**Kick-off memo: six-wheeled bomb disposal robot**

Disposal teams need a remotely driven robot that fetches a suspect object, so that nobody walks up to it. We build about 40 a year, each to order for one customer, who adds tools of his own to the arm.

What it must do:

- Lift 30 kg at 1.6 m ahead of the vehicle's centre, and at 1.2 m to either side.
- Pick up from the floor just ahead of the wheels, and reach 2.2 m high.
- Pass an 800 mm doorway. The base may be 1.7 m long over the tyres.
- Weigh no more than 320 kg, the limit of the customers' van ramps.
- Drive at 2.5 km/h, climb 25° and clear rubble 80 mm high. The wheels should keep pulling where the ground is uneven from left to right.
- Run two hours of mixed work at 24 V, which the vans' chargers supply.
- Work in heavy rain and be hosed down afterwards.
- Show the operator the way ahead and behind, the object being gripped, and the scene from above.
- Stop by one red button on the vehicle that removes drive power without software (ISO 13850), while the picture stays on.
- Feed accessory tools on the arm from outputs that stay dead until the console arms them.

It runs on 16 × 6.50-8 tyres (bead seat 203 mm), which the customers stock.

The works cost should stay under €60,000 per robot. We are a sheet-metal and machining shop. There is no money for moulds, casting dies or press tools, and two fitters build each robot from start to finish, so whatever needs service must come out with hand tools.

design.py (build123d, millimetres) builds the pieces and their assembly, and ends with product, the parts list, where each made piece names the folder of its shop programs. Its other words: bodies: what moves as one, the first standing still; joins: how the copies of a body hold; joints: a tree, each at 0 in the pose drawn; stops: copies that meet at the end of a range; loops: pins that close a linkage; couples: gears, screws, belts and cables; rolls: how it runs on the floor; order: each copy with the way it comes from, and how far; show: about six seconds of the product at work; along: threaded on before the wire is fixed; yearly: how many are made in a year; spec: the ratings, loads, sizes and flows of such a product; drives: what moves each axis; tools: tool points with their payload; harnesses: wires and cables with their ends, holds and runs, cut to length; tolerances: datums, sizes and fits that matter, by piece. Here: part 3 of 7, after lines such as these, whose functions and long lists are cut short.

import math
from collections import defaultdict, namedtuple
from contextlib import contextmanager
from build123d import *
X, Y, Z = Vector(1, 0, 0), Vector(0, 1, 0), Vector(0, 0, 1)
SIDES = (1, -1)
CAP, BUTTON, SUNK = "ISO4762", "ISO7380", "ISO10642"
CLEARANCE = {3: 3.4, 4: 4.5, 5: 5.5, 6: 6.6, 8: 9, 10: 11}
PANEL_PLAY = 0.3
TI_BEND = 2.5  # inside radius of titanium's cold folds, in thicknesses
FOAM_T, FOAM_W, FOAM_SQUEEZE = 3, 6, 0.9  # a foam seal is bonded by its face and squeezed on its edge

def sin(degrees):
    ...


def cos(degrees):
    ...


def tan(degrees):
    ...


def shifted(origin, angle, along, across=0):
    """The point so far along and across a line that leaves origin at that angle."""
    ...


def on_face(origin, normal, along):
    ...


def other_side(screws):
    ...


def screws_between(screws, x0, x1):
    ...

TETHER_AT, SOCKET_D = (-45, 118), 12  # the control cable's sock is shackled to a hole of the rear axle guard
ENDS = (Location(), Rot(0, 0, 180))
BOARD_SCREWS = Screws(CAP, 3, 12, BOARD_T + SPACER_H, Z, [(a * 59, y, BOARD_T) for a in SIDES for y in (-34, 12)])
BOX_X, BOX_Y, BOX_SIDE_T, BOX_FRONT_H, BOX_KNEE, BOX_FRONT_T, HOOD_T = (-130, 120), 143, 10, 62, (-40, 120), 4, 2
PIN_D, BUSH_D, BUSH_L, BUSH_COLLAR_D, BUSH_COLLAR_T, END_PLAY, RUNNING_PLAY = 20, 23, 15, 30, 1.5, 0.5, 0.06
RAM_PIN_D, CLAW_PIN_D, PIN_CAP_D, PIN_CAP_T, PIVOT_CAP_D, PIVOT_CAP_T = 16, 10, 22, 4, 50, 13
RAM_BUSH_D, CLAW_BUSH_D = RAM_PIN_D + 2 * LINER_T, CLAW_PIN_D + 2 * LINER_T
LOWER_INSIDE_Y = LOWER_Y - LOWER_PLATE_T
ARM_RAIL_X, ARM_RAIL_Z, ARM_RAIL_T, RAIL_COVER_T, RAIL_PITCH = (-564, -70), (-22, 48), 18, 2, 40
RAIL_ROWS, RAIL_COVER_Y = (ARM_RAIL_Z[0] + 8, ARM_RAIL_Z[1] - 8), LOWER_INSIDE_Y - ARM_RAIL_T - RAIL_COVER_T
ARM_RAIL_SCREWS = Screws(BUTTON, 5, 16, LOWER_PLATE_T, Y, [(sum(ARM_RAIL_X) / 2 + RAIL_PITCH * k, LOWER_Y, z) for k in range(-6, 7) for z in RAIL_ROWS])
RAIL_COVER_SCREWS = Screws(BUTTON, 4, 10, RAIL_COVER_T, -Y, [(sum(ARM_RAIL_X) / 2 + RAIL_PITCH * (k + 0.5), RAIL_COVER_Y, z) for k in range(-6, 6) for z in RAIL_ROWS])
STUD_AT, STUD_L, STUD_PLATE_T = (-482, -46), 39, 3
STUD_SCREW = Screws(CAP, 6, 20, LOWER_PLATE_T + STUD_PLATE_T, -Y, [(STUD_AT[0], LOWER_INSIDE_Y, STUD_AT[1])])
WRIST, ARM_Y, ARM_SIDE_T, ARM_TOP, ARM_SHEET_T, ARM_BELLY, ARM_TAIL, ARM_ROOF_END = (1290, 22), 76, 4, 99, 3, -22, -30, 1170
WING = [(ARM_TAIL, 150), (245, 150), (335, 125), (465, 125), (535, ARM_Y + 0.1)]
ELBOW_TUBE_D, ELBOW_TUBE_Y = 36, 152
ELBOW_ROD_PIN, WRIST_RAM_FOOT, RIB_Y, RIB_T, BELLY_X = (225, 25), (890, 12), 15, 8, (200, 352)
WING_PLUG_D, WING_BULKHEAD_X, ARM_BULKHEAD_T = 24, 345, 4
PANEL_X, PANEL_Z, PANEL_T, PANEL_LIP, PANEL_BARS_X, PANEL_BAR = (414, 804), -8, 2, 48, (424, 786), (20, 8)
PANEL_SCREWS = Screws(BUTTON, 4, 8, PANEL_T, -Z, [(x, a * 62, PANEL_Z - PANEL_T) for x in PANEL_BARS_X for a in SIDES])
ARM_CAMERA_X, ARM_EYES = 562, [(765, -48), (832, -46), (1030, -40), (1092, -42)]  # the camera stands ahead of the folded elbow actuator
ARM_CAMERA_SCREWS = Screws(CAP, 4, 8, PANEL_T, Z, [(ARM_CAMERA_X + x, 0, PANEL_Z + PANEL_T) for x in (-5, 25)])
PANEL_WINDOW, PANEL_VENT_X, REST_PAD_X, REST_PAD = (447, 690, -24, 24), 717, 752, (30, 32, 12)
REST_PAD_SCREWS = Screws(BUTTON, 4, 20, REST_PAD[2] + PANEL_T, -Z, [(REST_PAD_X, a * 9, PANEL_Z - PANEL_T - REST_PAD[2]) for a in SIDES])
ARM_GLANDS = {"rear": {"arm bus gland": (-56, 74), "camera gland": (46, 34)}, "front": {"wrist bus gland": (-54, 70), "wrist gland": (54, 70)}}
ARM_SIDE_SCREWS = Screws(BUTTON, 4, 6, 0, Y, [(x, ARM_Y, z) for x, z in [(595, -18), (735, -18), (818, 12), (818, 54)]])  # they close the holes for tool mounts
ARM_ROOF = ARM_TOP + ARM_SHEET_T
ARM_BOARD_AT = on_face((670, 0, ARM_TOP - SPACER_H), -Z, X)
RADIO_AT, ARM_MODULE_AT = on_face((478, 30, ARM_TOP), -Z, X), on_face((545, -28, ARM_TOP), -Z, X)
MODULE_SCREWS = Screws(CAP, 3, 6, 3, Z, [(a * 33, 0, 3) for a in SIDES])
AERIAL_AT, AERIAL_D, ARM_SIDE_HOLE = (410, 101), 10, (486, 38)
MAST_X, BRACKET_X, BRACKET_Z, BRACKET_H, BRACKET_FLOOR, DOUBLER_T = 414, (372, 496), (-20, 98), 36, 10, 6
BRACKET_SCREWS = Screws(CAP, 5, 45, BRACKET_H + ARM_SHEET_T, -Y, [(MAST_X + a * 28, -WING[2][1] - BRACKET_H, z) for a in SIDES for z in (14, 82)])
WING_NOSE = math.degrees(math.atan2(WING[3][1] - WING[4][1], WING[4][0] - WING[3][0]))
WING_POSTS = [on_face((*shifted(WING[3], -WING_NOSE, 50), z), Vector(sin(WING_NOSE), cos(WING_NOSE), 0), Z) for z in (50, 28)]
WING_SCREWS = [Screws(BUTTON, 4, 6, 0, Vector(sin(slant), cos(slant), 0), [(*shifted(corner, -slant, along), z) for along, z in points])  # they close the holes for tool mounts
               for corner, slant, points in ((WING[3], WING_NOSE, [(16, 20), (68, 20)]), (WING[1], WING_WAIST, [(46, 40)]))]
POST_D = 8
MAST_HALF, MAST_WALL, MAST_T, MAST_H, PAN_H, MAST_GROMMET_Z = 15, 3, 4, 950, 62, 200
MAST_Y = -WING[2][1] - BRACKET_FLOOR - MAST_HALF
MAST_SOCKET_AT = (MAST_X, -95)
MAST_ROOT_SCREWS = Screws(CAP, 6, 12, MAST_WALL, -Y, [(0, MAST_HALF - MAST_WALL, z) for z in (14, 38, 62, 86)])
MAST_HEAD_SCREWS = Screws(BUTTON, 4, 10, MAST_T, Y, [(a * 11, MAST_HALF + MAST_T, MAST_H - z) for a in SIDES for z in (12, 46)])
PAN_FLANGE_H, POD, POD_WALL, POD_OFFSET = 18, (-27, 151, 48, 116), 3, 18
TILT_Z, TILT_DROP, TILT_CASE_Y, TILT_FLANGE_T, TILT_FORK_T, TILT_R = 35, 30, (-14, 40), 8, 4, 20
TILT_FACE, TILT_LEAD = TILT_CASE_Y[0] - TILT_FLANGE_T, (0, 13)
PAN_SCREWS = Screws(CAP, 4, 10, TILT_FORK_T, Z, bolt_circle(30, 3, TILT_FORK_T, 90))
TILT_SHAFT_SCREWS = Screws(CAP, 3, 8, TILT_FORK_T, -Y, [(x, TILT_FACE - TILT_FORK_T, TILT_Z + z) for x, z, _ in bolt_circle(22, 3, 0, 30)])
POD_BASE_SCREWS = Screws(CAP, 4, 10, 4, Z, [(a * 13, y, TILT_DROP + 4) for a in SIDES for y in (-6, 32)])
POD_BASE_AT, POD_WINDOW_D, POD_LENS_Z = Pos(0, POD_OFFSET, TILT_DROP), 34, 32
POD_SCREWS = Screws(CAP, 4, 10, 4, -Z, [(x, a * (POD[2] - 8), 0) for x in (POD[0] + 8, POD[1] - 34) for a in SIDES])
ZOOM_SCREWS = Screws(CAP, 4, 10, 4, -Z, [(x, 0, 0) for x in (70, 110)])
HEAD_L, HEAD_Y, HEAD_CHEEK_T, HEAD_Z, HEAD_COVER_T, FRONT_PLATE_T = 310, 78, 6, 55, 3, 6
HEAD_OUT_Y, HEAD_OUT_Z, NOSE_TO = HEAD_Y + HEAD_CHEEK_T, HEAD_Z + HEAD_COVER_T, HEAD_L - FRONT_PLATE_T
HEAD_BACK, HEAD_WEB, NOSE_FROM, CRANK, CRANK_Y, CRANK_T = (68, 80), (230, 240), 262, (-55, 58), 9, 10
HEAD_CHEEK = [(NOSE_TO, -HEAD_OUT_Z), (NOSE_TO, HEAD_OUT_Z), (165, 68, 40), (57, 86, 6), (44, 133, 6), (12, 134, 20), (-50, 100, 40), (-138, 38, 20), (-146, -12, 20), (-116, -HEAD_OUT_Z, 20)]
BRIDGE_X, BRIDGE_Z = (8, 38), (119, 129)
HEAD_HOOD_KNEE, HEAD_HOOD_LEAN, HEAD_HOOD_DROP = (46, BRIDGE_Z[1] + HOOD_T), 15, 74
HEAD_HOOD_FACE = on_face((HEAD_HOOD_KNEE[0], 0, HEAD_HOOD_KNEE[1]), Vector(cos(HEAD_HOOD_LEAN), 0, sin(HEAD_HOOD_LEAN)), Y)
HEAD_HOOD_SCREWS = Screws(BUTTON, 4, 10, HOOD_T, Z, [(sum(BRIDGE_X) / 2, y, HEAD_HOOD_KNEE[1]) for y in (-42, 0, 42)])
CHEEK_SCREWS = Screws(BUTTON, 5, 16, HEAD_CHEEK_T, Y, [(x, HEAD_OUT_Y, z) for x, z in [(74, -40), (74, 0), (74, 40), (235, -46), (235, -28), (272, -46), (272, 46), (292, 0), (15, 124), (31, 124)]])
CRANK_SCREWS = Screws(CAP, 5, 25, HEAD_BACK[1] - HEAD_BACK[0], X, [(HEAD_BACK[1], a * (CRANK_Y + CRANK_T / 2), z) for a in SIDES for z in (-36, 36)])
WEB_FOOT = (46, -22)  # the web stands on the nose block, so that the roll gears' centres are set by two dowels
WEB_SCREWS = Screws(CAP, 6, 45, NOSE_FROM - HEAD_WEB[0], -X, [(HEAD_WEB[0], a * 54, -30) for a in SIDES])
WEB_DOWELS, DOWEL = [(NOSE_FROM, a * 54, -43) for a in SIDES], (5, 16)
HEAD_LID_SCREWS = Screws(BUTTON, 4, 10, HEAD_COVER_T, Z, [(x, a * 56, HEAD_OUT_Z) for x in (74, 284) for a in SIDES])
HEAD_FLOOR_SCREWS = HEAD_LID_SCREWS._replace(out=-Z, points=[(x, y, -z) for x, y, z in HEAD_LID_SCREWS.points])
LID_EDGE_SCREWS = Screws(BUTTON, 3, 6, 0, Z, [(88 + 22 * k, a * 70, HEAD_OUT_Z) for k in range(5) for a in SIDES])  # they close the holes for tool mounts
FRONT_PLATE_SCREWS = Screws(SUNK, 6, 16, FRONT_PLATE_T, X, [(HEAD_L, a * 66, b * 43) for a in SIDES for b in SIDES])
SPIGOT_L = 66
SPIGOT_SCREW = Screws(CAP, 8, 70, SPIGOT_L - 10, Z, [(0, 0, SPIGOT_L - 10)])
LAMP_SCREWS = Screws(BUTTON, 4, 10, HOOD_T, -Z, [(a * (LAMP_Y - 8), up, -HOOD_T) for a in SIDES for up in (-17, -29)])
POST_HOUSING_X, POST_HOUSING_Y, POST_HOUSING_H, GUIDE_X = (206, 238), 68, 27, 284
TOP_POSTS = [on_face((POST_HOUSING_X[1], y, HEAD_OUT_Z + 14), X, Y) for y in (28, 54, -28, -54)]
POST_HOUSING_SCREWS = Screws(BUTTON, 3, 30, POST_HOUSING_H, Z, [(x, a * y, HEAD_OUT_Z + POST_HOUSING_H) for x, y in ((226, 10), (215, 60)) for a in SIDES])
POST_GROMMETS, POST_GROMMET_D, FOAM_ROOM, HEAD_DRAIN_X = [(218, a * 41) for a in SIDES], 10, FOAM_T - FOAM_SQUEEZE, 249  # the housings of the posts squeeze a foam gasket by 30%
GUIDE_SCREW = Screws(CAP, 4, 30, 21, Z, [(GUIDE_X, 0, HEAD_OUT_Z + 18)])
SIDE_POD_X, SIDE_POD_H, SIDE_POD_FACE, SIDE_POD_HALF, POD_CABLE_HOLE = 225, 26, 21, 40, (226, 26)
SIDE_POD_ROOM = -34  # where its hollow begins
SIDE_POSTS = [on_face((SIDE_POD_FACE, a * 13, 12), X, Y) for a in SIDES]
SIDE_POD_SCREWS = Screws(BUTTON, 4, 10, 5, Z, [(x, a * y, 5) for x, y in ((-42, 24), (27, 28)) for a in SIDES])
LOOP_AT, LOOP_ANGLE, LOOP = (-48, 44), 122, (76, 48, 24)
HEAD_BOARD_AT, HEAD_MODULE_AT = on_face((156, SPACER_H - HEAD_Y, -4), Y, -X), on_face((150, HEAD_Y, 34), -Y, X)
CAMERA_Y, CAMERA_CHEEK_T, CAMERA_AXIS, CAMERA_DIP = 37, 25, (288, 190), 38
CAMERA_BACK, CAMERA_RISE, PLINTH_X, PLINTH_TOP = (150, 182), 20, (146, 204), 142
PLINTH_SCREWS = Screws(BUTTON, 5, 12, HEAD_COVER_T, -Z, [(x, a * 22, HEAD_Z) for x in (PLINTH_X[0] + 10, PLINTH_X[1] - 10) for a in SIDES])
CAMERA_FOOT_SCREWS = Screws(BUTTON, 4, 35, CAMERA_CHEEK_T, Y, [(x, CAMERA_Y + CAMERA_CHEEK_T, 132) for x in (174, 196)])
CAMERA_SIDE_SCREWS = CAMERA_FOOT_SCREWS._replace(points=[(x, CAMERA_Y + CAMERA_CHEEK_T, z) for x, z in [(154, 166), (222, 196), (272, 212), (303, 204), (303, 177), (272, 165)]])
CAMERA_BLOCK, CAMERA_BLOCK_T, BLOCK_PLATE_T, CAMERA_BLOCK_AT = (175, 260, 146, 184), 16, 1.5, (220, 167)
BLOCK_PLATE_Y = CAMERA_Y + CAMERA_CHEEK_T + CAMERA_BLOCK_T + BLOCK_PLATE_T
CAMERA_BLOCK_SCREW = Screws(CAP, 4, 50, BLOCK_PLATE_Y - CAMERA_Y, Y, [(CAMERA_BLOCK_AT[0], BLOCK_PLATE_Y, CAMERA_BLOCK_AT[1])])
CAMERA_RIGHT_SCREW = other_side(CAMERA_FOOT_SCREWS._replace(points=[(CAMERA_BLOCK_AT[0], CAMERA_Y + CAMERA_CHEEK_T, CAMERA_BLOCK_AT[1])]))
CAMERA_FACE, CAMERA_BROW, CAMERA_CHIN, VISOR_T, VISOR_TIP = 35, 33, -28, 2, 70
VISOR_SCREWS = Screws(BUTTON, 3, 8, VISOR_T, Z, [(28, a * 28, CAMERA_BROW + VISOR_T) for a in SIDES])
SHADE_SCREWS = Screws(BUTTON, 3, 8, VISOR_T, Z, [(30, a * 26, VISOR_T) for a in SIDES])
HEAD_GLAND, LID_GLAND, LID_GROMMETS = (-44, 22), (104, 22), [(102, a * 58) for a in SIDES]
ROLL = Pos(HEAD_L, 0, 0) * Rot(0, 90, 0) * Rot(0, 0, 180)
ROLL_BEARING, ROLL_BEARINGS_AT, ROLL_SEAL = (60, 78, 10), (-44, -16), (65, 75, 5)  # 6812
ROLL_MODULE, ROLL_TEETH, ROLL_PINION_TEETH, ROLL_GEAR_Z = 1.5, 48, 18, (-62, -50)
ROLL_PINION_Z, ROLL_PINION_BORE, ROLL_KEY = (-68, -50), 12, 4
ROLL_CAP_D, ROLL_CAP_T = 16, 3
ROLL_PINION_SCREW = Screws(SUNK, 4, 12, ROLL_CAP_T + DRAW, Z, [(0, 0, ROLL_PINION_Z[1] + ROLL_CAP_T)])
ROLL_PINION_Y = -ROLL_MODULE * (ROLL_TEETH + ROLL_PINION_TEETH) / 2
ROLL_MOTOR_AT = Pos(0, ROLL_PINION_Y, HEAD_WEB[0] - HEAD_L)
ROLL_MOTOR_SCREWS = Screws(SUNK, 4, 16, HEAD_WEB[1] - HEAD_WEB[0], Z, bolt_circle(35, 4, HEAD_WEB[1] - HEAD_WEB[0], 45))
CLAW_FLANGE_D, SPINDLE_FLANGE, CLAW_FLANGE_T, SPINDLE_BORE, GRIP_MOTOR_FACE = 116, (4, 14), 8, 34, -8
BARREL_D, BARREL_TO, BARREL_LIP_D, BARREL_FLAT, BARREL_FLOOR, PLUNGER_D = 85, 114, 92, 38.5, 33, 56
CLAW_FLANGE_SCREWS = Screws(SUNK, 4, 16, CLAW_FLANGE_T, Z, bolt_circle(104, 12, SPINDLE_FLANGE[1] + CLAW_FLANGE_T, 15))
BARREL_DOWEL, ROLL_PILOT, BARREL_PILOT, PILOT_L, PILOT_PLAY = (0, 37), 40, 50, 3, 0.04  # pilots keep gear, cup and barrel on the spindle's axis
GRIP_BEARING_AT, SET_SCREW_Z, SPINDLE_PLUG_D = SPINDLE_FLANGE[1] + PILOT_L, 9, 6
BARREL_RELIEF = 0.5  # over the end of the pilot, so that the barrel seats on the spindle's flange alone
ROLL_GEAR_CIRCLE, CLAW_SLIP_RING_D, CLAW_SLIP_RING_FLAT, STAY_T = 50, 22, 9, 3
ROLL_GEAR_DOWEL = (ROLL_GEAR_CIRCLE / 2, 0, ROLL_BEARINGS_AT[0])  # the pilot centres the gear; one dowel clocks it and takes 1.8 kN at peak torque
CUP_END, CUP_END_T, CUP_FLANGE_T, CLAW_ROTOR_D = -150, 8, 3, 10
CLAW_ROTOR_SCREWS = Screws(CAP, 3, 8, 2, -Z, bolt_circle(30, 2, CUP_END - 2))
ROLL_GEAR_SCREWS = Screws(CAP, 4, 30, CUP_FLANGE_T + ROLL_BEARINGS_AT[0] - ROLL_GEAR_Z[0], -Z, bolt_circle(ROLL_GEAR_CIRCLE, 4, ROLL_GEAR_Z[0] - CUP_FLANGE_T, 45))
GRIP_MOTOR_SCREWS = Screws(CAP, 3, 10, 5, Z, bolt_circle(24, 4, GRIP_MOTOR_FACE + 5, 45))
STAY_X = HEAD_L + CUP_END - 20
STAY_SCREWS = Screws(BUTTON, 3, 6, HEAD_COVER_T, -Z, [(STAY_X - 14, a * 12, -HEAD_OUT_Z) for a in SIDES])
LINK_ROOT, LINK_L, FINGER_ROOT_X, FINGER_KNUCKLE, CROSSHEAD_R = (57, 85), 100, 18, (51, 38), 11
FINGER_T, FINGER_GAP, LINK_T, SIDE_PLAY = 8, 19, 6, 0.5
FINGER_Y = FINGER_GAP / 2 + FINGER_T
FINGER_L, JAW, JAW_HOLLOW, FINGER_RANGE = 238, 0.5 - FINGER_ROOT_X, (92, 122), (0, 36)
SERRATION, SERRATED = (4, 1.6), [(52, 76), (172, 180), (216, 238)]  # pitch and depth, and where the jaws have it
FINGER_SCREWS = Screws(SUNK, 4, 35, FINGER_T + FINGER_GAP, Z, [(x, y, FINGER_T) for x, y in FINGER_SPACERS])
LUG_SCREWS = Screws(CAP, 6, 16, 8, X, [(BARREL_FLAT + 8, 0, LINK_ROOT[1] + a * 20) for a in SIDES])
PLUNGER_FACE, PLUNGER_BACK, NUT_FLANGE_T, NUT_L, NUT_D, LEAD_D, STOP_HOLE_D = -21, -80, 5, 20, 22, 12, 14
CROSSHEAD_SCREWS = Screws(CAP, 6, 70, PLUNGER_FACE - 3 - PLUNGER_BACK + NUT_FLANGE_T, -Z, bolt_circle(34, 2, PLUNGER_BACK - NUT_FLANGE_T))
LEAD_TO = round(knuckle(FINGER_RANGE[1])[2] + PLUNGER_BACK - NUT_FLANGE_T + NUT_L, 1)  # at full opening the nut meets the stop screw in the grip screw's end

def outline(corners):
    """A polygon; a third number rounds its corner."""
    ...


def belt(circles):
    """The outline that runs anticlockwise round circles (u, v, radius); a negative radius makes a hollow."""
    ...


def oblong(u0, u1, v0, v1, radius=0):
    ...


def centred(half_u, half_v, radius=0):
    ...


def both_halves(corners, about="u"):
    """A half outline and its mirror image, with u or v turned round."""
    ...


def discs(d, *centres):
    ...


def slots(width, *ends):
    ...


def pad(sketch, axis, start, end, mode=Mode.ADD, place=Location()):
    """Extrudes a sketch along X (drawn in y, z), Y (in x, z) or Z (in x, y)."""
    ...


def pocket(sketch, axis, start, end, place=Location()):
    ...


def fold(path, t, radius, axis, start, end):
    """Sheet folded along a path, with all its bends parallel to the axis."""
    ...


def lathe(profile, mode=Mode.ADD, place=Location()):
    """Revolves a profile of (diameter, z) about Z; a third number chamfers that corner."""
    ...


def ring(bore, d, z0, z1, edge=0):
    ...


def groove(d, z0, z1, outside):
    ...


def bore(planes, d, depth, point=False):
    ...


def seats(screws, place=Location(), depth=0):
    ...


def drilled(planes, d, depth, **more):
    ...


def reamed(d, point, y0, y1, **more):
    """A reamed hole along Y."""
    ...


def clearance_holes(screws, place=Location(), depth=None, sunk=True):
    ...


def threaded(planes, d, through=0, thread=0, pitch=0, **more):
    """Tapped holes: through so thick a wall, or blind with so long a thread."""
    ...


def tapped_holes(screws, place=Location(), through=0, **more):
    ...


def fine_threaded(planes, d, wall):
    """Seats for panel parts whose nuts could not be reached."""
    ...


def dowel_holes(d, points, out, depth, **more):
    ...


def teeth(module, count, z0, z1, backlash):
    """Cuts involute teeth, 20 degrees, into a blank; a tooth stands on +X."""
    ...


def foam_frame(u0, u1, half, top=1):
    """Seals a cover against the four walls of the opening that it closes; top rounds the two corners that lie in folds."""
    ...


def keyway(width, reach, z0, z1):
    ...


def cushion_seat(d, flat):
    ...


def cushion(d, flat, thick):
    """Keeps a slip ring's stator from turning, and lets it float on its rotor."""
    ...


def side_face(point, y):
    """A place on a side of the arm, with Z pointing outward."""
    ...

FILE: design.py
def make_arm_rail():
    (x0, x1), (z0, z1) = ARM_RAIL_X, ARM_RAIL_Z
    with BuildPart() as p:
        pad(oblong(x0, x1, z0, z1, 8), "Y", LOWER_INSIDE_Y - ARM_RAIL_T, LOWER_INSIDE_Y)
        pocket(oblong(x0 + 12, x1 - 12, z0 + 16, z1 - 16, 10), "Y", LOWER_INSIDE_Y - ARM_RAIL_T, LOWER_INSIDE_Y - 2)
        tapped_holes(ARM_RAIL_SCREWS)
        tapped_holes(RAIL_COVER_SCREWS)
    return p.part


def make_rail_cover():
    with BuildPart() as p:
        pad(oblong(*ARM_RAIL_X, *ARM_RAIL_Z, 8), "Y", RAIL_COVER_Y, RAIL_COVER_Y + RAIL_COVER_T)
        clearance_holes(RAIL_COVER_SCREWS)
    return p.part


def make_reel_stud():
    with BuildPart() as p:
        lathe([(0, 0), (18, 0, 0.5), (18, STUD_L, 1.5), (0, STUD_L)])
        groove(10, STUD_L - 20, STUD_L - 8, 18)
        threaded([Plane((0, 0, 0), z_dir=-Z)], 6, thread=12)
    return p.part


def make_stud_plate():
    with BuildPart() as p:
        pad(slots(24, ((-13, 0), (13, 0))), "Z", 0, STUD_PLATE_T)
        pocket(discs(CLEARANCE[STUD_SCREW.d]), "Z", 0, STUD_PLATE_T)
    return p.part


# ======== Upper arm


def make_arm_side():
    y0 = ARM_Y - ARM_SIDE_T
    with BuildPart() as p:
        pad(outline([(ARM_TAIL, ARM_BELLY), (556, ARM_BELLY, 100), (650, -54, 300), (785, -64, 30), (815, -40, 30), (885, -16, 150), (985, -16, 200), (1100, -26, 200),
                     (WRIST[0] + 44, ARM_BELLY, 42), (WRIST[0] + 44, 62, 34), (ARM_ROOF_END + 10, ARM_TOP, 20), (ARM_TAIL, ARM_TOP)]), "Y", y0, ARM_Y)
        pad(slots(36, *[(eye, (eye[0], eye[1] + 30)) for eye in ARM_EYES[1:]]), "Y", y0, ARM_Y)
        pocket(discs(16, *ARM_EYES), "Y", y0, ARM_Y)
        pocket(discs(ELBOW_TUBE_D + 0.2), "Y", y0, ARM_Y)
        pocket(discs(60, ARM_SIDE_HOLE), "Y", y0, ARM_Y)
        pocket(oblong(60, ELBOW_ROD_PIN[0] + 25, 6, 72, 24), "Y", y0, ARM_Y)
        reamed(BUSH_D, WRIST, y0, ARM_Y, welded=True)
        reamed(RAM_PIN_D, WRIST_RAM_FOOT, y0, ARM_Y, welded=True)
        tapped_holes(ARM_SIDE_SCREWS, through=ARM_SIDE_T)
    return p.part


def make_arm_rib():
    with BuildPart() as p:
        pad(outline([(ARM_TAIL, ARM_BELLY), (ELBOW_ROD_PIN[0] + 35, ARM_BELLY), (ELBOW_ROD_PIN[0] + 75, ARM_TOP), (ARM_TAIL, ARM_TOP)]), "Y", RIB_Y, RIB_Y + RIB_T)
        pocket(discs(ELBOW_TUBE_D + 0.2), "Y", RIB_Y, RIB_Y + RIB_T)
        pocket(oblong(50, ELBOW_ROD_PIN[0] - 45, 10, 72, 24), "Y", RIB_Y, RIB_Y + RIB_T)
        reamed(RAM_BUSH_D, ELBOW_ROD_PIN, RIB_Y, RIB_Y + RIB_T, welded=True)  # both ribs in one pass, through the hole in the wing
    return p.part


def wing_posts(side):
    return [on_face((p.position.X, side * p.position.Y, p.position.Z), Vector(sin(WING_NOSE), side * cos(WING_NOSE), 0), Z) for p in WING_POSTS]


def wing(side):
    path = [(x, side * y) for x, y in WING[:-1] + [shifted(WING[-1], -WING_NOSE, -ARM_SHEET_T / tan(WING_NOSE))]]
    with BuildPart() as p:
        fold(path[::side], ARM_SHEET_T, TI_BEND * ARM_SHEET_T, "Z", ARM_BELLY, ARM_TOP)
        pocket(discs(ELBOW_TUBE_D + 0.2), "Y", 0, side * WING[0][1])
        pocket(discs(WING_PLUG_D, ELBOW_ROD_PIN), "Y", 0, side * WING[0][1])  # way in for the elbow's rod pin
        fine_threaded([Plane(post) for post in wing_posts(side)], POST_D, ARM_SHEET_T)
        for screws in WING_SCREWS:
            tapped_holes(screws if side > 0 else other_side(screws), through=ARM_SHEET_T)
        if side < 0:
            clearance_holes(BRACKET_SCREWS)
    return p.part


def make_left_wing():
    return wing(1)


def make_right_wing():
    return wing(-1)


def make_arm_roof():
    with BuildPart() as p:
        pad(outline(both_halves([(ARM_TAIL - ARM_SHEET_T, WING[0][1]), *[(*corner, (TI_BEND + 1) * ARM_SHEET_T) for corner in WING[1:4]], (WING[4][0], ARM_Y), (ARM_ROOF_END, ARM_Y)], "v")), "Z", ARM_TOP, ARM_ROOF)
        fine_threaded([Plane((*AERIAL_AT, ARM_ROOF))], AERIAL_D, ARM_SHEET_T)
        fine_threaded([Plane((*MAST_SOCKET_AT, ARM_ROOF))], SOCKET_D, ARM_SHEET_T)
        tapped_holes(BOARD_SCREWS, ARM_BOARD_AT, ARM_SHEET_T)
        for place in (RADIO_AT, ARM_MODULE_AT):
            tapped_holes(MODULE_SCREWS, place, ARM_SHEET_T)
    return p.part


def make_arm_belly():
    """One half; the elbow actuator's rod swings between the two."""
    slot = RIB_Y + RIB_T / 2
    with BuildPart() as p:
        pad(outline([(BELLY_X[1], slot, 5), (BELLY_X[0], slot), (BELLY_X[0], WING[1][1]), *[(*corner, (TI_BEND + 1) * ARM_SHEET_T) for corner in WING[1:4]], (WING[4][0], ARM_Y),
                     (WING[4][0], ARM_Y - ARM_SIDE_T), (BELLY_X[1], ARM_Y - ARM_SIDE_T, 5)]), "Z", ARM_BELLY - ARM_SHEET_T, ARM_BELLY)
    return p.part


def arm_bulkhead(end):
    """It stands on a panel bar and closes one end of the electronics bay."""
    with BuildPart() as p:
        pad(oblong(ARM_SIDE_T - ARM_Y, ARM_Y - ARM_SIDE_T, PANEL_Z + PANEL_BAR[1], ARM_TOP), "X", -ARM_BULKHEAD_T / 2, ARM_BULKHEAD_T / 2)
        threaded([Plane((ARM_BULKHEAD_T / 2, *point), z_dir=X) for point in ARM_GLANDS[end].values()], 16, ARM_BULKHEAD_T)
    return p.part


def make_rear_arm_bulkhead():
    return arm_bulkhead("rear")


def make_front_arm_bulkhead():
    return arm_bulkhead("front")


def make_wing_bulkhead():
    with BuildPart() as p:
        pad(oblong(ARM_Y, WING[2][1] - ARM_SHEET_T, ARM_BELLY, ARM_TOP), "X", WING_BULKHEAD_X, WING_BULKHEAD_X + 2)
    return p.part


def make_arm_tail():
    with BuildPart() as p:
        pad(oblong(-WING[0][1], WING[0][1], ARM_BELLY, ARM_TOP), "X", ARM_TAIL - ARM_SHEET_T, ARM_TAIL)
    return p.part


def make_elbow_tube():
    with BuildPart() as p:
        pad(discs(ELBOW_TUBE_D), "Z", -ELBOW_TUBE_Y, ELBOW_TUBE_Y)
        pocket(discs(BUSH_D - 1), "Z", -ELBOW_TUBE_Y, ELBOW_TUBE_Y)
        drilled([Plane((0, 0, a * ELBOW_TUBE_Y), z_dir=a * Z) for a in SIDES], BUSH_D, BUSH_L + 4, ream=True, welded=True, blind=True)
    return p.part


def make_panel_bar():
    with BuildPart() as p:
        pad(oblong(-PANEL_BAR[0] / 2, PANEL_BAR[0] / 2, 0, PANEL_BAR[1]), "Y", ARM_SIDE_T - ARM_Y, ARM_Y - ARM_SIDE_T)
        tapped_holes(PANEL_SCREWS, Pos(-PANEL_BARS_X[0], 0, -PANEL_Z), PANEL_BAR[1])
    return p.part


def make_arm_panel():
    half = ARM_Y - ARM_SIDE_T - 1
    with BuildPart() as p:
        fold([(PANEL_X[0], PANEL_Z), (PANEL_X[1], PANEL_Z), (PANEL_X[1], PANEL_LIP)], PANEL_T, 3, "Y", -half, half)
        pocket(oblong(*PANEL_WINDOW, 4), "Z", PANEL_Z - PANEL_T, PANEL_Z)
        pocket(discs(SOCKET_D + PANEL_PLAY, (PANEL_VENT_X, 0)), "Z", PANEL_Z - PANEL_T, PANEL_Z)
        clearance_holes(PANEL_SCREWS)
        clearance_holes(REST_PAD_SCREWS, Pos(0, 0, REST_PAD[2]), PANEL_T)
    return p.part


def make_panel_gasket():
    return foam_frame(PANEL_BARS_X[0] + PANEL_BAR[0] / 2, PANEL_BARS_X[1] - PANEL_BAR[0] / 2, ARM_Y - ARM_SIDE_T)

def make_camera_plate():
    x0, x1, y0, y1 = PANEL_WINDOW
    with BuildPart() as p:
        pad(oblong(x0 - 7, x1 + 7, y0 - 10, y1 + 10, 4), "Z", PANEL_Z, PANEL_Z + PANEL_T)
        clearance_holes(ARM_CAMERA_SCREWS)
    return p.part


def make_rest_pad():
    length, width, thick = REST_PAD
    with BuildPart() as p:
        pad(oblong(REST_PAD_X - length / 2, REST_PAD_X + length / 2, -width / 2, width / 2, 3), "Z", PANEL_Z - PANEL_T - thick, PANEL_Z - PANEL_T)
        clearance_holes(REST_PAD_SCREWS, depth=thick)
    return p.part


def make_wing_doubler():
    y0 = ARM_SHEET_T - WING[2][1]
    with BuildPart() as p:
        pad(oblong(MAST_X - 40, MAST_X + 40, ARM_BELLY, ARM_TOP, 4), "Y", y0, y0 + DOUBLER_T)
        tapped_holes(BRACKET_SCREWS, through=DOUBLER_T)
    return p.part


def make_side_bracket():
    y0, slot = -WING[2][1], MAST_HALF + 0.3
    with BuildPart() as p:
        pad(oblong(*BRACKET_X, *BRACKET_Z, 5), "Y", y0, y0 - BRACKET_H)
        pocket(oblong(MAST_X - slot, MAST_X + slot, BRACKET_Z[0] - 1, BRACKET_Z[1] + 1), "Y", y0 - BRACKET_FLOOR, y0 - BRACKET_H)
        pocket(oblong(BRACKET_X[0] - 1, BRACKET_X[1] + 1, BRACKET_Z[0] - 1, 0), "Y", y0 - 20, y0 - BRACKET_H)  # room for the actuator under the stowed arm
        clearance_holes(BRACKET_SCREWS, depth=BRACKET_H)
        tapped_holes(MAST_ROOT_SCREWS, Pos(MAST_X, MAST_Y, 0), BRACKET_FLOOR)
    return p.part


# ======== Mast


def make_mast_tube():
    top = MAST_H - PAN_H - 1
    with BuildPart() as p:
        pad(centred(MAST_HALF, MAST_HALF), "Z", 0, top)
        pocket(centred(MAST_HALF - MAST_WALL, MAST_HALF - MAST_WALL), "Z", 0, top)
        drilled([Plane((0, -MAST_HALF, z), z_dir=-Y) for _, _, z in MAST_ROOT_SCREWS.points] + [Plane((0, MAST_HALF, MAST_GROMMET_Z), z_dir=Y)], 12, MAST_WALL)
        drilled([Plane((0, -MAST_HALF, z), z_dir=-Y) for z in range(260, 420, 50)], 14, 2 * MAST_HALF)
        clearance_holes(MAST_ROOT_SCREWS)
    return p.part


def make_mast_plate():
    foot = MAST_H - PAN_H - 50
    with BuildPart() as p:
        pad(outline(both_halves([(11, foot, 3), (11, foot + 30, 20), (20, MAST_H - PAN_H, 20), (20, MAST_H, 3)])), "Y", MAST_HALF, MAST_HALF + MAST_T)
        clearance_holes(MAST_HEAD_SCREWS)
    return p.part


def make_tilt_fork():
    with BuildPart() as p:
        fold([(TILT_FACE, TILT_Z + TILT_R), (TILT_FACE, TILT_FORK_T), (22, TILT_FORK_T)], TILT_FORK_T, 4, "X", -21, 21)
        for a in SIDES:
            pocket(outline([(a * 22, TILT_Z + 6), (a * 22, TILT_Z + 22), (a * 6, TILT_Z + 22)]), "Y", TILT_FACE - TILT_FORK_T, TILT_FACE)
        pocket(slots(7, ((0, TILT_Z), (0, TILT_Z + TILT_R))), "Y", TILT_FACE - TILT_FORK_T, TILT_FACE)
        clearance_holes(PAN_SCREWS)
        clearance_holes(TILT_SHAFT_SCREWS)
    return p.part


def make_pod_base():
    with BuildPart() as p:
        pad(oblong(POD[0], POD[1], -POD[2], POD[2], 3), "Z", 0, 4)
        pocket(discs(14, (TILT_LEAD[0], TILT_LEAD[1] - POD_OFFSET)), "Z", 0, 4)
        clearance_holes(POD_BASE_SCREWS, POD_BASE_AT.inverse())
        for screws in (POD_SCREWS, ZOOM_SCREWS):
            clearance_holes(screws)
    return p.part


def make_camera_pod():
    back, front, half, top = POD
    with BuildPart() as p:
        pad(outline([(back, 4), (front, 4), (front, top - 18, 4), (front - 26, top, 6), (back + 50, top, 8), (back, 36, 6)]), "Y", -half, half)
        pad(outline(both_halves([(half, 4), (half, top - 16, 4), (half - 12, top, 4)])), "X", back, front, Mode.INTERSECT)
        pad(outline(both_halves([(25, 8, 2), (25, 52, 3), (16, 66, 3)])), "X", front, front + 8)
        lathe([(0, top - 1), (38, top - 1), (29, top + 29), (22, top + 29), (22, top + 58, 5), (0, top + 58)], place=Pos(front - 42, 0, 0))  # microphone horn
        pocket(outline([(back + POD_WALL, 4), (front - POD_WALL, 4), (front - POD_WALL, top - 18), (back + 43, top - 18), (back + POD_WALL, 33)]), "Y", POD_WALL - half, half - POD_WALL)
        pocket(oblong(back + 52, front - 28, -26, 26, 4), "Z", top - 18, top - POD_WALL)
        pocket(discs(14, (front - 42, 0)), "Z", top - 18, top + 53)
        pocket(discs(POD_WINDOW_D - 4, (0, POD_LENS_Z)), "X", front - POD_WALL, front + 8)
        pocket(discs(POD_WINDOW_D + 0.3, (0, POD_LENS_Z)), "X", front + 5, front + 8)
        pad(discs(5, (-9, 58), (9, 58)), "X", front + 8, front + 9.5)
        pad(discs(12, *[point[:2] for point in POD_SCREWS.points]), "Z", 4, 18)
        pocket(discs(5, *[point[:2] for point in POD_SCREWS.points]), "Z", 4, 14)
    return p.part


# ======== Head


def head_cheek(side):
    y0, y1 = side * HEAD_Y, side * HEAD_OUT_Y
    flip = other_side if side < 0 else lambda screws: screws
    with BuildPart() as p:
        pad(outline(HEAD_CHEEK), "Y", y0, y1)
        pocket(discs(POST_GROMMET_D, POD_CABLE_HOLE), "Y", y0, y1)
        pocket(discs(RAM_PIN_D + 2, CRANK), "Y", y0, y1)  # way in for the crank pin
        reamed(PIN_D, (0, 0), y0, y1)
        clearance_holes(flip(CHEEK_SCREWS))
        tapped_holes(SIDE_POD_SCREWS, side_face((SIDE_POD_X, 0), y1), HEAD_CHEEK_T)
        tapped_holes(*((MODULE_SCREWS, HEAD_MODULE_AT) if side > 0 else (BOARD_SCREWS, HEAD_BOARD_AT)), HEAD_CHEEK_T)
    return p.part


def make_left_head_cheek():
    return head_cheek(1)


def make_right_head_cheek():
    return head_cheek(-1)


def between_cheeks(x0, x1, covers=True):
    """Tapped holes for the cheeks and covers, in a piece that lies between x0 and x1."""
    for screws in (CHEEK_SCREWS, other_side(CHEEK_SCREWS)) + (HEAD_LID_SCREWS, HEAD_FLOOR_SCREWS) * covers:
        tapped_holes(screws_between(screws, x0, x1))


def make_head_back():
    with BuildPart() as p:
        pad(centred(HEAD_Y, HEAD_Z), "X", *HEAD_BACK)
        threaded([Plane((HEAD_BACK[1], *HEAD_GLAND), z_dir=X)], 16, HEAD_BACK[1] - HEAD_BACK[0])
        clearance_holes(CRANK_SCREWS)
        between_cheeks(*HEAD_BACK)
    return p.part


def make_head_web():
    bottom = FOAM_T + 0.5 - HEAD_Z
    with BuildPart() as p:
        pad(outline(both_halves([(HEAD_Y, bottom), (HEAD_Y, 24, 2), (34, 24, 8), (22, 38, 10)])), "X", *HEAD_WEB)
        for a in SIDES:
            pad(oblong(a * WEB_FOOT[0], a * HEAD_Y, bottom, WEB_FOOT[1]), "X", HEAD_WEB[1], NOSE_FROM)
        clearance_holes(WEB_SCREWS)
        dowel_holes(DOWEL[0], WEB_DOWELS, X, DOWEL[1] / 2 + 2, blind=True)
        pocket(discs(44), "X", *HEAD_WEB)
        drilled([Plane((HEAD_WEB[1], -ROLL_PINION_Y, 0), z_dir=X)], 22, HEAD_WEB[1] - HEAD_WEB[0], ream=True)
        clearance_holes(ROLL_MOTOR_SCREWS, ROLL * ROLL_MOTOR_AT)
        between_cheeks(*HEAD_WEB, covers=False)
    return p.part


def make_head_bridge():
    with BuildPart() as p:
        pad(oblong(*BRIDGE_X, *BRIDGE_Z), "Y", -HEAD_Y, HEAD_Y)
        between_cheeks(*BRIDGE_X, covers=False)
        tapped_holes(HEAD_HOOD_SCREWS, through=BRIDGE_Z[1] - BRIDGE_Z[0])
    return p.part


def make_head_hood():
    with BuildPart() as p:
        fold([(BRIDGE_X[0], HEAD_HOOD_KNEE[1]), HEAD_HOOD_KNEE, shifted(HEAD_HOOD_KNEE, HEAD_HOOD_LEAN - 90, HEAD_HOOD_DROP)], HOOD_T, 3, "Y", 0.3 - HEAD_Y, HEAD_Y - 0.3)
        clearance_holes(HEAD_HOOD_SCREWS)
        clearance_holes(LAMP_SCREWS, HEAD_HOOD_FACE)
    return p.part


def make_nose_block():
    with BuildPart() as p:
        pad(centred(HEAD_Y, HEAD_Z), "X", NOSE_FROM, NOSE_TO)
        pocket(discs(ROLL_BEARING[1] - 4), "X", NOSE_FROM, NOSE_TO)
        pocket(discs(ROLL_BEARING[1]), "X", HEAD_L + ROLL_BEARINGS_AT[0], NOSE_TO)
        pocket(discs(ROLL_CAP_D + 4, (-ROLL_PINION_Y, 0)), "X", NOSE_FROM, NOSE_FROM + ROLL_CAP_T)  # room for the pinion's cap
        between_cheeks(NOSE_FROM, NOSE_TO)
        tapped_holes(FRONT_PLATE_SCREWS)
        tapped_holes(GUIDE_SCREW)
        tapped_holes(WEB_SCREWS)
        dowel_holes(DOWEL[0], WEB_DOWELS, -X, DOWEL[1] / 2 + 2, blind=True)
    return p.part


def make_front_plate():
    with BuildPart() as p:
        pad(centred(HEAD_OUT_Y, HEAD_OUT_Z, 3), "X", NOSE_TO, HEAD_L)
        pocket(discs(ROLL_SEAL[1]), "X", NOSE_TO, HEAD_L)
        clearance_holes(FRONT_PLATE_SCREWS)
    return p.part


def make_head_lid():
    with BuildPart() as p:
        pad(oblong(HEAD_BACK[0], NOSE_TO - 0.3, 0.3 - HEAD_Y, HEAD_Y - 0.3, 1), "Z", HEAD_Z, HEAD_OUT_Z)
        pocket(discs(POST_GROMMET_D, *POST_GROMMETS), "Z", HEAD_Z, HEAD_OUT_Z)
        tapped_holes(POST_HOUSING_SCREWS, through=HEAD_COVER_T)
        tapped_holes(LID_EDGE_SCREWS, through=HEAD_COVER_T)
        pocket(discs(12, LID_GLAND, *LID_GROMMETS), "Z", HEAD_Z, HEAD_OUT_Z)
        for screws in (HEAD_LID_SCREWS, PLINTH_SCREWS, GUIDE_SCREW):
            clearance_holes(screws)
    return p.part


def make_head_floor():
    with BuildPart() as p:
        pad(oblong(HEAD_BACK[0], NOSE_TO - 0.3, 0.3 - HEAD_Y, HEAD_Y - 0.3, 1), "Z", -HEAD_OUT_Z, -HEAD_Z)
        clearance_holes(HEAD_FLOOR_SCREWS)
        clearance_holes(STAY_SCREWS)
        fine_threaded([Plane((HEAD_DRAIN_X, 0, -HEAD_OUT_Z), z_dir=-Z)], SOCKET_D, HEAD_COVER_T)
    return p.part


def make_head_gasket():
    return foam_frame(HEAD_BACK[1], NOSE_FROM, HEAD_Y)


def make_wrist_crank():
    with BuildPart() as p:
        pad(belt([(HEAD_BACK[0] - 2, -46, 2), (HEAD_BACK[0] - 2, 46, 2), (*CRANK, 17), (0, 0, 24)]), "Y", CRANK_Y, CRANK_Y + CRANK_T)
        reamed(PIN_D, (0, 0), CRANK_Y, CRANK_Y + CRANK_T)
        reamed(RAM_BUSH_D, CRANK, CRANK_Y, CRANK_Y + CRANK_T)
        tapped_holes(CRANK_SCREWS)
    return p.part


def make_tool_spigot():
    with BuildPart() as p:
        lathe([(9, 0), (38, 0, 0.5), (38, 5, 1), (25, 5), (25, SPIGOT_L, 1.5), (14, SPIGOT_L), (14, SPIGOT_SCREW.grip), (9, SPIGOT_SCREW.grip)])
        groove(17, SPIGOT_L - 18, SPIGOT_L - 8, 25)
    return p.part


def make_guard_loop():
    length, height, width = LOOP
    with BuildPart() as p:
        fold([(-length / 2, 0), (-length / 2, height), (length / 2 - 22, height), (length / 2, height - 22), (length / 2, 0)], 3, TI_BEND * 3, "Y", -width / 2, width / 2)
    return p.part


def make_side_pod():
    inside = SIDE_POD_HALF - 5
    with BuildPart() as p:
        pad(outline([(-62, 0), (-52, SIDE_POD_H, 4), (SIDE_POD_FACE + 4, SIDE_POD_H, 6), (74, 3, 2), (74, 0)]), "Y", -SIDE_POD_HALF, SIDE_POD_HALF)
        pocket(oblong(SIDE_POD_FACE, 80, -inside, inside, 2), "Z", 0, SIDE_POD_H)
        for a in SIDES:
            pad(oblong(SIDE_POD_FACE - 2, SIDE_POD_FACE + 12, a * 22, a * (inside + 2), 2), "Z", 0, SIDE_POD_SCREWS.grip)
        pocket(oblong(SIDE_POD_ROOM, SIDE_POD_FACE - POD_WALL, POD_WALL - SIDE_POD_HALF, SIDE_POD_HALF - POD_WALL, 2), "Z", 0, SIDE_POD_H - POD_WALL)
        pocket(oblong(SIDE_POD_ROOM - 4.3, SIDE_POD_FACE + 0.3, -SIDE_POD_HALF, SIDE_POD_HALF), "Z", 0, FOAM_ROOM)
        pocket(discs(9, *[point[:2] for point in SIDE_POD_SCREWS.points]), "Z", SIDE_POD_SCREWS.grip, SIDE_POD_H)
        bore([Plane(post) for post in SIDE_POSTS], POST_D + PANEL_PLAY, POD_WALL)
        clearance_holes(SIDE_POD_SCREWS)
    return p.part


def make_pod_gasket():
    with BuildPart() as p:
        pad(oblong(SIDE_POD_ROOM - 4, SIDE_POD_FACE, -SIDE_POD_HALF, SIDE_POD_HALF, 1), "Z", 0, FOAM_T)
        pocket(oblong(SIDE_POD_ROOM - 4 + FOAM_W, SIDE_POD_FACE - FOAM_W, FOAM_W - SIDE_POD_HALF, SIDE_POD_HALF - FOAM_W, 2), "Z", 0, FOAM_T)
    return p.part


def make_post_gasket():
    with BuildPart() as p:
        pad(oblong(*POST_HOUSING_X, -POST_HOUSING_Y, POST_HOUSING_Y, 1), "Z", 0, FOAM_T)
        pocket(discs(POST_GROMMET_D + 5, *POST_GROMMETS), "Z", 0, FOAM_T)
        pocket(discs(7.5, *[point[:2] for point in POST_HOUSING_SCREWS.points]), "Z", 0, FOAM_T)
    return p.part


def make_post_housing():
    """It stands on a pillar round each screw, and its walls on the gasket."""
    foot, top = HEAD_OUT_Z + FOAM_ROOM, HEAD_OUT_Z + POST_HOUSING_H
    with BuildPart() as p:
        pad(outline(both_halves([(POST_HOUSING_Y, foot), (POST_HOUSING_Y, top, 4)])), "X", *POST_HOUSING_X)
        for a in SIDES:
            pocket(oblong(POST_HOUSING_X[0] + POD_WALL, POST_HOUSING_X[1] - POD_WALL, a * 18, a * (POST_HOUSING_Y - POD_WALL), 3), "Z", foot, top - POD_WALL)
        pad(discs(7, *[point[:2] for point in POST_HOUSING_SCREWS.points]), "Z", HEAD_OUT_Z, top)
        bore([Plane(post) for post in TOP_POSTS], POST_D + PANEL_PLAY, POD_WALL)
        clearance_holes(POST_HOUSING_SCREWS)
    return p.part


def make_line_guide():
    with BuildPart() as p:
        lathe([(4.5, 0), (40, 0), (40, 3, 1), (14, 4), (12, 18, 1), (4.5, 18)])
    return p.part


def make_camera_plinth():
    with BuildPart() as p:
        pad(oblong(*PLINTH_X, HEAD_OUT_Z, PLINTH_TOP, 2), "Y", -CAMERA_Y, CAMERA_Y)
        drilled([Plane((sum(PLINTH_X) / 2, CAMERA_Y, 96), z_dir=Y)], 25, 2 * CAMERA_Y)
        for screws in (PLINTH_SCREWS, CAMERA_FOOT_SCREWS, other_side(CAMERA_FOOT_SCREWS)):
            tapped_holes(screws)
    return p.part


def camera_crown():
    """The claw camera's outline from its chin over its brow to its back."""
    chin, brow = (shifted(CAMERA_AXIS, -CAMERA_DIP, CAMERA_FACE, z) for z in (CAMERA_CHIN, CAMERA_BROW))
    run = (brow[1] - CAMERA_BACK[1] + (brow[0] - CAMERA_BACK[0]) * tan(CAMERA_DIP)) / (tan(CAMERA_RISE) + tan(CAMERA_DIP))
    return [(*chin, 2), (*brow, 1), (CAMERA_BACK[0] + run, CAMERA_BACK[1] + run * tan(CAMERA_RISE), 45), (*CAMERA_BACK, 4)]


def make_camera_cheek():
    with BuildPart() as p:
        pad(outline(camera_crown() + [(124, 144, 6), (168, 120, 10), (228, 120, 10)]), "Y", CAMERA_Y, CAMERA_Y + CAMERA_CHEEK_T)
        clearance_holes(CAMERA_FOOT_SCREWS)
        clearance_holes(CAMERA_SIDE_SCREWS)
        clearance_holes(other_side(CAMERA_RIGHT_SCREW))
    return p.part


def make_camera_block():
    y0 = CAMERA_Y + CAMERA_CHEEK_T
    with BuildPart() as p:
        pad(oblong(*CAMERA_BLOCK, 4), "Y", y0, y0 + CAMERA_BLOCK_T)
        clearance_holes(CAMERA_BLOCK_SCREW, Pos(0, -BLOCK_PLATE_T, 0), CAMERA_BLOCK_T)
    return p.part


def make_block_plate():
    with BuildPart() as p:
        pad(oblong(*CAMERA_BLOCK, 4), "Y", BLOCK_PLATE_Y - BLOCK_PLATE_T, BLOCK_PLATE_Y)
        clearance_holes(CAMERA_BLOCK_SCREW, depth=BLOCK_PLATE_T)
    return p.part


def make_camera_visor():
    half, top = CAMERA_Y + CAMERA_CHEEK_T + 5, CAMERA_BROW + VISOR_T
    with BuildPart() as p:
        fold(both_halves([(-half, top - 24), (-half, top)]), VISOR_T, 2, "X", 20, VISOR_TIP)
        for a in SIDES:
            pocket(outline([(VISOR_TIP, a * 40), (VISOR_TIP - 20, a * (half - 8)), (VISOR_TIP - 20, a * (half + 1)), (VISOR_TIP + 1, a * (half + 1)), (VISOR_TIP + 1, a * 40)]), "Z", 0, top)
        clearance_holes(VISOR_SCREWS)
    return p.part


def make_camera_shade():
    with BuildPart() as p:
        pad(oblong(4, 84, 1 - CAMERA_Y, CAMERA_Y - 1, 3), "Z", 0, VISOR_T)
        clearance_holes(SHADE_SCREWS)
    return p.part


# ======== Roll drive and claw


def make_roll_spindle():
    seat, (z0, z1), back = ROLL_BEARING[0] + 0.01, SPINDLE_FLANGE, ROLL_BEARINGS_AT[0]
    wall = GRIP_MOTOR_FACE + GRIP_MOTOR_SCREWS.grip
    with BuildPart() as p:
        lathe([(SPINDLE_BORE, back + PILOT_L + 0.5), (ROLL_PILOT, back + PILOT_L + 0.5), (ROLL_PILOT, back, 0.3), (seat, back, 0.8), (seat, -FRONT_PLATE_T), (ROLL_SEAL[0], -FRONT_PLATE_T, 0.5), (ROLL_SEAL[0], z0),
               (CLAW_FLANGE_D + 6, z0, 1), (CLAW_FLANGE_D + 6, z1, 1), (BARREL_PILOT - PILOT_PLAY, z1), (BARREL_PILOT - PILOT_PLAY, GRIP_BEARING_AT, 0.5),
               (31, GRIP_BEARING_AT, 0.3), (31, wall), (16, wall), (16, GRIP_MOTOR_FACE), (SPINDLE_BORE, GRIP_MOTOR_FACE)])
        tapped_holes(CLAW_FLANGE_SCREWS, through=z1 - z0)
        tapped_holes(ROLL_GEAR_SCREWS)
        clearance_holes(GRIP_MOTOR_SCREWS)
        dowel_holes(DOWEL[0], [(*BARREL_DOWEL, z1)], Z, z1 - z0)
        dowel_holes(DOWEL[0], [ROLL_GEAR_DOWEL], -Z, DOWEL[1] / 2 + 2, blind=True)
        drilled([Plane((CLAW_FLANGE_D / 2 + 3, 0, SET_SCREW_Z), z_dir=X)], SPINDLE_PLUG_D, CLAW_FLANGE_D / 2 - 11)  # way in for the grip screw's set screw and its key
    return p.part


def make_bearing_spacer():
    with BuildPart() as p:
        ring(ROLL_BEARING[1] - 5, ROLL_BEARING[1] - 0.1, ROLL_BEARINGS_AT[0] + ROLL_BEARING[2], ROLL_BEARINGS_AT[1], 0.3)
    return p.part


def make_roll_gear():
    tip, (z0, z1), face = ROLL_MODULE * (ROLL_TEETH + 2), ROLL_GEAR_Z, ROLL_BEARINGS_AT[0]
    with BuildPart() as p:
        lathe([(SPINDLE_BORE, z0 + PILOT_L + 0.5), (ROLL_PILOT, z0 + PILOT_L + 0.5), (ROLL_PILOT, z0, 0.3), (tip, z0, 0.3), (tip, z1, 0.3), (65, z1), (65, face, 0.3),
               (ROLL_PILOT - PILOT_PLAY, face), (ROLL_PILOT - PILOT_PLAY, face + PILOT_L, 0.5), (SPINDLE_BORE, face + PILOT_L, 0.5)])
        dowel_holes(DOWEL[0], [ROLL_GEAR_DOWEL], Z, DOWEL[1] / 2 + 2, blind=True)
        teeth(ROLL_MODULE, ROLL_TEETH, z0, z1, 0.12)
        clearance_holes(ROLL_GEAR_SCREWS._replace(grip=ROLL_GEAR_SCREWS.grip - CUP_FLANGE_T), Pos(0, 0, CUP_FLANGE_T))
    return p.part


def make_roll_pinion():
    with BuildPart() as p:
        ring(ROLL_PINION_BORE, ROLL_MODULE * (ROLL_PINION_TEETH + 2), *ROLL_PINION_Z, 0.3)
        keyway(ROLL_KEY, ROLL_PINION_BORE / 2 + 1.8, *ROLL_PINION_Z)
        teeth(ROLL_MODULE, ROLL_PINION_TEETH, *ROLL_PINION_Z, 0.12)
    return p.part


def make_roll_pinion_cap():
    z0, z1 = ROLL_PINION_Z[1], ROLL_PINION_Z[1] + ROLL_CAP_T
    hole, sink = CLEARANCE[ROLL_PINION_SCREW.d], 2.24 * ROLL_PINION_SCREW.d
    with BuildPart() as p:
        lathe([(hole, z0), (ROLL_CAP_D, z0), (ROLL_CAP_D, z1, 0.5), (sink, z1), (hole, z1 - (sink - hole) / 2)])
    return p.part


def make_slip_ring_cup():
    top = ROLL_GEAR_Z[0]
    with BuildPart() as p:
        lathe([(CLAW_ROTOR_D, CUP_END, 0.4), (40, CUP_END, 1), (40, top - CUP_FLANGE_T), (60, top - CUP_FLANGE_T, 0.3), (60, top, 0.3), (ROLL_PILOT - PILOT_PLAY, top),
               (ROLL_PILOT - PILOT_PLAY, top + PILOT_L, 0.5), (SPINDLE_BORE, top + PILOT_L, 0.5), (SPINDLE_BORE, CUP_END + CUP_END_T), (CLAW_ROTOR_D, CUP_END + CUP_END_T)])
        tapped_holes(CLAW_ROTOR_SCREWS, through=CUP_END_T)
        clearance_holes(ROLL_GEAR_SCREWS, depth=CUP_FLANGE_T)
        drilled([Plane((20, 0, CUP_END + 28), z_dir=X, x_dir=Z)], 22, 40)  # window to the motor's solder tags
    return p.part


def make_slip_ring_stay():
    with BuildPart() as p:
        fold([(STAY_X - 22, STAY_T - HEAD_Z), (STAY_X, STAY_T - HEAD_Z), (STAY_X, 19)], STAY_T, 4, "Y", -19, 19)
        pocket(cushion_seat(CLAW_SLIP_RING_D, CLAW_SLIP_RING_FLAT), "X", STAY_X, STAY_X + STAY_T)
        tapped_holes(STAY_SCREWS, through=STAY_T)
    return p.part


def make_stay_cushion():
    return cushion(CLAW_SLIP_RING_D, CLAW_SLIP_RING_FLAT, STAY_T)


def make_claw_flange():
    z0 = SPINDLE_FLANGE[1]
    with BuildPart() as p:
        lathe([(BARREL_LIP_D, z0, 0.3), (CLAW_FLANGE_D, z0, 0.3), (CLAW_FLANGE_D, z0 + CLAW_FLANGE_T, 0.6), (BARREL_D + 0.4, z0 + CLAW_FLANGE_T, 0.5), (BARREL_D + 0.4, z0 + 4, 0.4), (BARREL_LIP_D, z0 + 4)])
        clearance_holes(CLAW_FLANGE_SCREWS)
    return p.part


def make_claw_barrel():
    z0, recess = SPINDLE_FLANGE[1], GRIP_BEARING_AT + BARREL_RELIEF
    with BuildPart() as p:
        lathe([(BARREL_PILOT, z0, 0.3), (BARREL_LIP_D - 0.4, z0, 0.3), (BARREL_LIP_D - 0.4, z0 + 4, 0.5), (BARREL_D, z0 + 4), (BARREL_D, BARREL_TO, 1), (PLUNGER_D, BARREL_TO, 1),
               (PLUNGER_D, BARREL_FLOOR), (29, BARREL_FLOOR), (29, GRIP_BEARING_AT + 11), (35, GRIP_BEARING_AT + 11), (35, recess, 0.5), (BARREL_PILOT, recess)])
        for turn in ENDS:
            pocket(oblong(-25, 25, LINK_ROOT[1] - 28, BARREL_TO + 1), "X", BARREL_FLAT, BARREL_D, turn)
            tapped_holes(LUG_SCREWS, turn, BARREL_FLAT - PLUNGER_D / 2 + 0.5)
        dowel_holes(DOWEL[0], [(*BARREL_DOWEL, z0)], -Z, DOWEL[1] / 2, blind=True)
    return p.part


def make_link_lug():
    x, z = LINK_ROOT
    foot = BARREL_FLAT + LUG_SCREWS.grip
    with BuildPart() as p:
        pad(outline([(BARREL_FLAT, z - 28), (foot, z - 28, 2), (foot, z - 11, 4), (x + 11, z - 11, 10.9), (x + 11, z + 11, 10.9), (foot, z + 11, 4), (foot, z + 28, 2), (BARREL_FLAT, z + 28)]), "Y", -FINGER_Y, FINGER_Y)
        reamed(CLAW_BUSH_D, LINK_ROOT, -FINGER_Y, FINGER_Y)
        clearance_holes(LUG_SCREWS)
    return p.part

def make_plunger():
    d, tongue = PLUNGER_D - 0.15, FINGER_GAP / 2 - SIDE_PLAY
    with BuildPart() as p:
        lathe([(NUT_D, PLUNGER_BACK, 0.5), (d, PLUNGER_BACK, 1), (d, PLUNGER_FACE, 1), (STOP_HOLE_D, PLUNGER_FACE), (STOP_HOLE_D, PLUNGER_BACK + NUT_L), (NUT_D, PLUNGER_BACK + NUT_L)])
        pocket(centred(PLUNGER_D, tongue + 0.05), "Z", PLUNGER_FACE - 3, PLUNGER_FACE)
        clearance_holes(CROSSHEAD_SCREWS, Pos(0, 0, NUT_FLANGE_T), CROSSHEAD_SCREWS.grip - NUT_FLANGE_T)
    return p.part


def make_crosshead():
    tongue, foot = FINGER_GAP / 2 - SIDE_PLAY, PLUNGER_FACE - 3
    with BuildPart() as p:
        pad(belt([(-24, foot + 1, 1), (24, foot + 1, 1), (FINGER_ROOT_X, 0, CROSSHEAD_R), (-FINGER_ROOT_X, 0, CROSSHEAD_R)]), "Y", -tongue, tongue)
        for a in SIDES:
            reamed(CLAW_BUSH_D, (a * FINGER_ROOT_X, 0), -tongue, tongue)
        tapped_holes(CROSSHEAD_SCREWS)
        drilled([Plane.XY.offset(CROSSHEAD_R)], STOP_HOLE_D, CROSSHEAD_R - foot)  # way in for the stop screw
    return p.part


def make_grip_nut():
    z0 = PLUNGER_BACK - NUT_FLANGE_T
    with BuildPart() as p:
        lathe([(0, z0), (46, z0, 0.5), (46, PLUNGER_BACK, 0.3), (NUT_D - 0.1, PLUNGER_BACK), (NUT_D - 0.1, z0 + NUT_L, 0.5), (0, z0 + NUT_L)])
        threaded([Plane((0, 0, z0), z_dir=-Z)], LEAD_D, NUT_L)
        clearance_holes(CROSSHEAD_SCREWS, depth=NUT_FLANGE_T)
    return p.part


def make_grip_screw():
    z0 = GRIP_BEARING_AT
    with BuildPart() as p:
        lathe([(0, 1), (20, 1, 0.5), (20, z0, 0.3), (15.01, z0), (15.01, z0 + 15, 0.5), (LEAD_D, z0 + 15), (LEAD_D, LEAD_TO, 1.2), (0, LEAD_TO)])
        groove(14.3, z0 + 11, z0 + 12.1, 15)  # DIN 471 circlip 15 x 1
        groove(9.4, z0 + 15, z0 + 19, LEAD_D)
        drilled([Plane((0, 0, 1), z_dir=-Z)], 6, 12, ream=True, blind=True)
        threaded([Plane((10, 0, SET_SCREW_Z), z_dir=X)], 5, 8.5)
        threaded([Plane.XY.offset(LEAD_TO)], 6, thread=14)
    return p.part


def finger_plate(tapped):
    pitch, depth = SERRATION
    with BuildPart() as p:
        pad(outline([(-13, -13, 11), (44, JAW, 10), (180, JAW), (186, JAW + 8, 2), (205, JAW + 8, 2), (212, JAW), (FINGER_L, JAW, 1), (FINGER_L, JAW + 7, 2), (221, -3, 20), (196, 30, 70), (138, 59, 90),
                     (86, 50, 40), (44, 55, 14), (-13, 8, 11)]), "Z", 0, FINGER_T)
        pocket(discs(JAW_HOLLOW[0], (JAW_HOLLOW[1], JAW)), "Z", 0, FINGER_T)
        for x in (x for start, end in SERRATED for x in range(start, end, pitch)):
            pocket(outline([(x - depth - 1, JAW - 1), (x + depth + 1, JAW - 1), (x, JAW + depth)]), "Z", 0, FINGER_T)
        drilled([Plane((*point, FINGER_T)) for point in ((0, 0), FINGER_KNUCKLE)], CLAW_BUSH_D, FINGER_T, ream=True)
        if tapped:
            threaded(seats(FINGER_SCREWS), FINGER_SCREWS.d, FINGER_T)
        else:
            clearance_holes(FINGER_SCREWS, depth=FINGER_T)
    return p.part


def make_finger_plate():
    return finger_plate(False)


def make_tapped_finger_plate():
    return finger_plate(True)


def make_finger_spacer():
    with BuildPart() as p:
        ring(4.5, 9, 0, FINGER_GAP, 0.3)
    return p.part


def make_finger_link():
    with BuildPart() as p:
        pad(slots(22, ((0, 0), (LINK_L, 0))), "Z", 0, LINK_T)
        drilled([Plane((x, 0, LINK_T)) for x in (0, LINK_L)], CLAW_BUSH_D, LINK_T, ream=True)
    return p.part



HEADS = {CAP: {3: (5.5, 3), 4: (7, 4), 5: (8.5, 5), 6: (10, 6), 8: (13, 8), 10: (16, 10)}, BUTTON: {3: (5.7, 1.65), 4: (7.6, 2.2), 5: (9.5, 2.75)}}
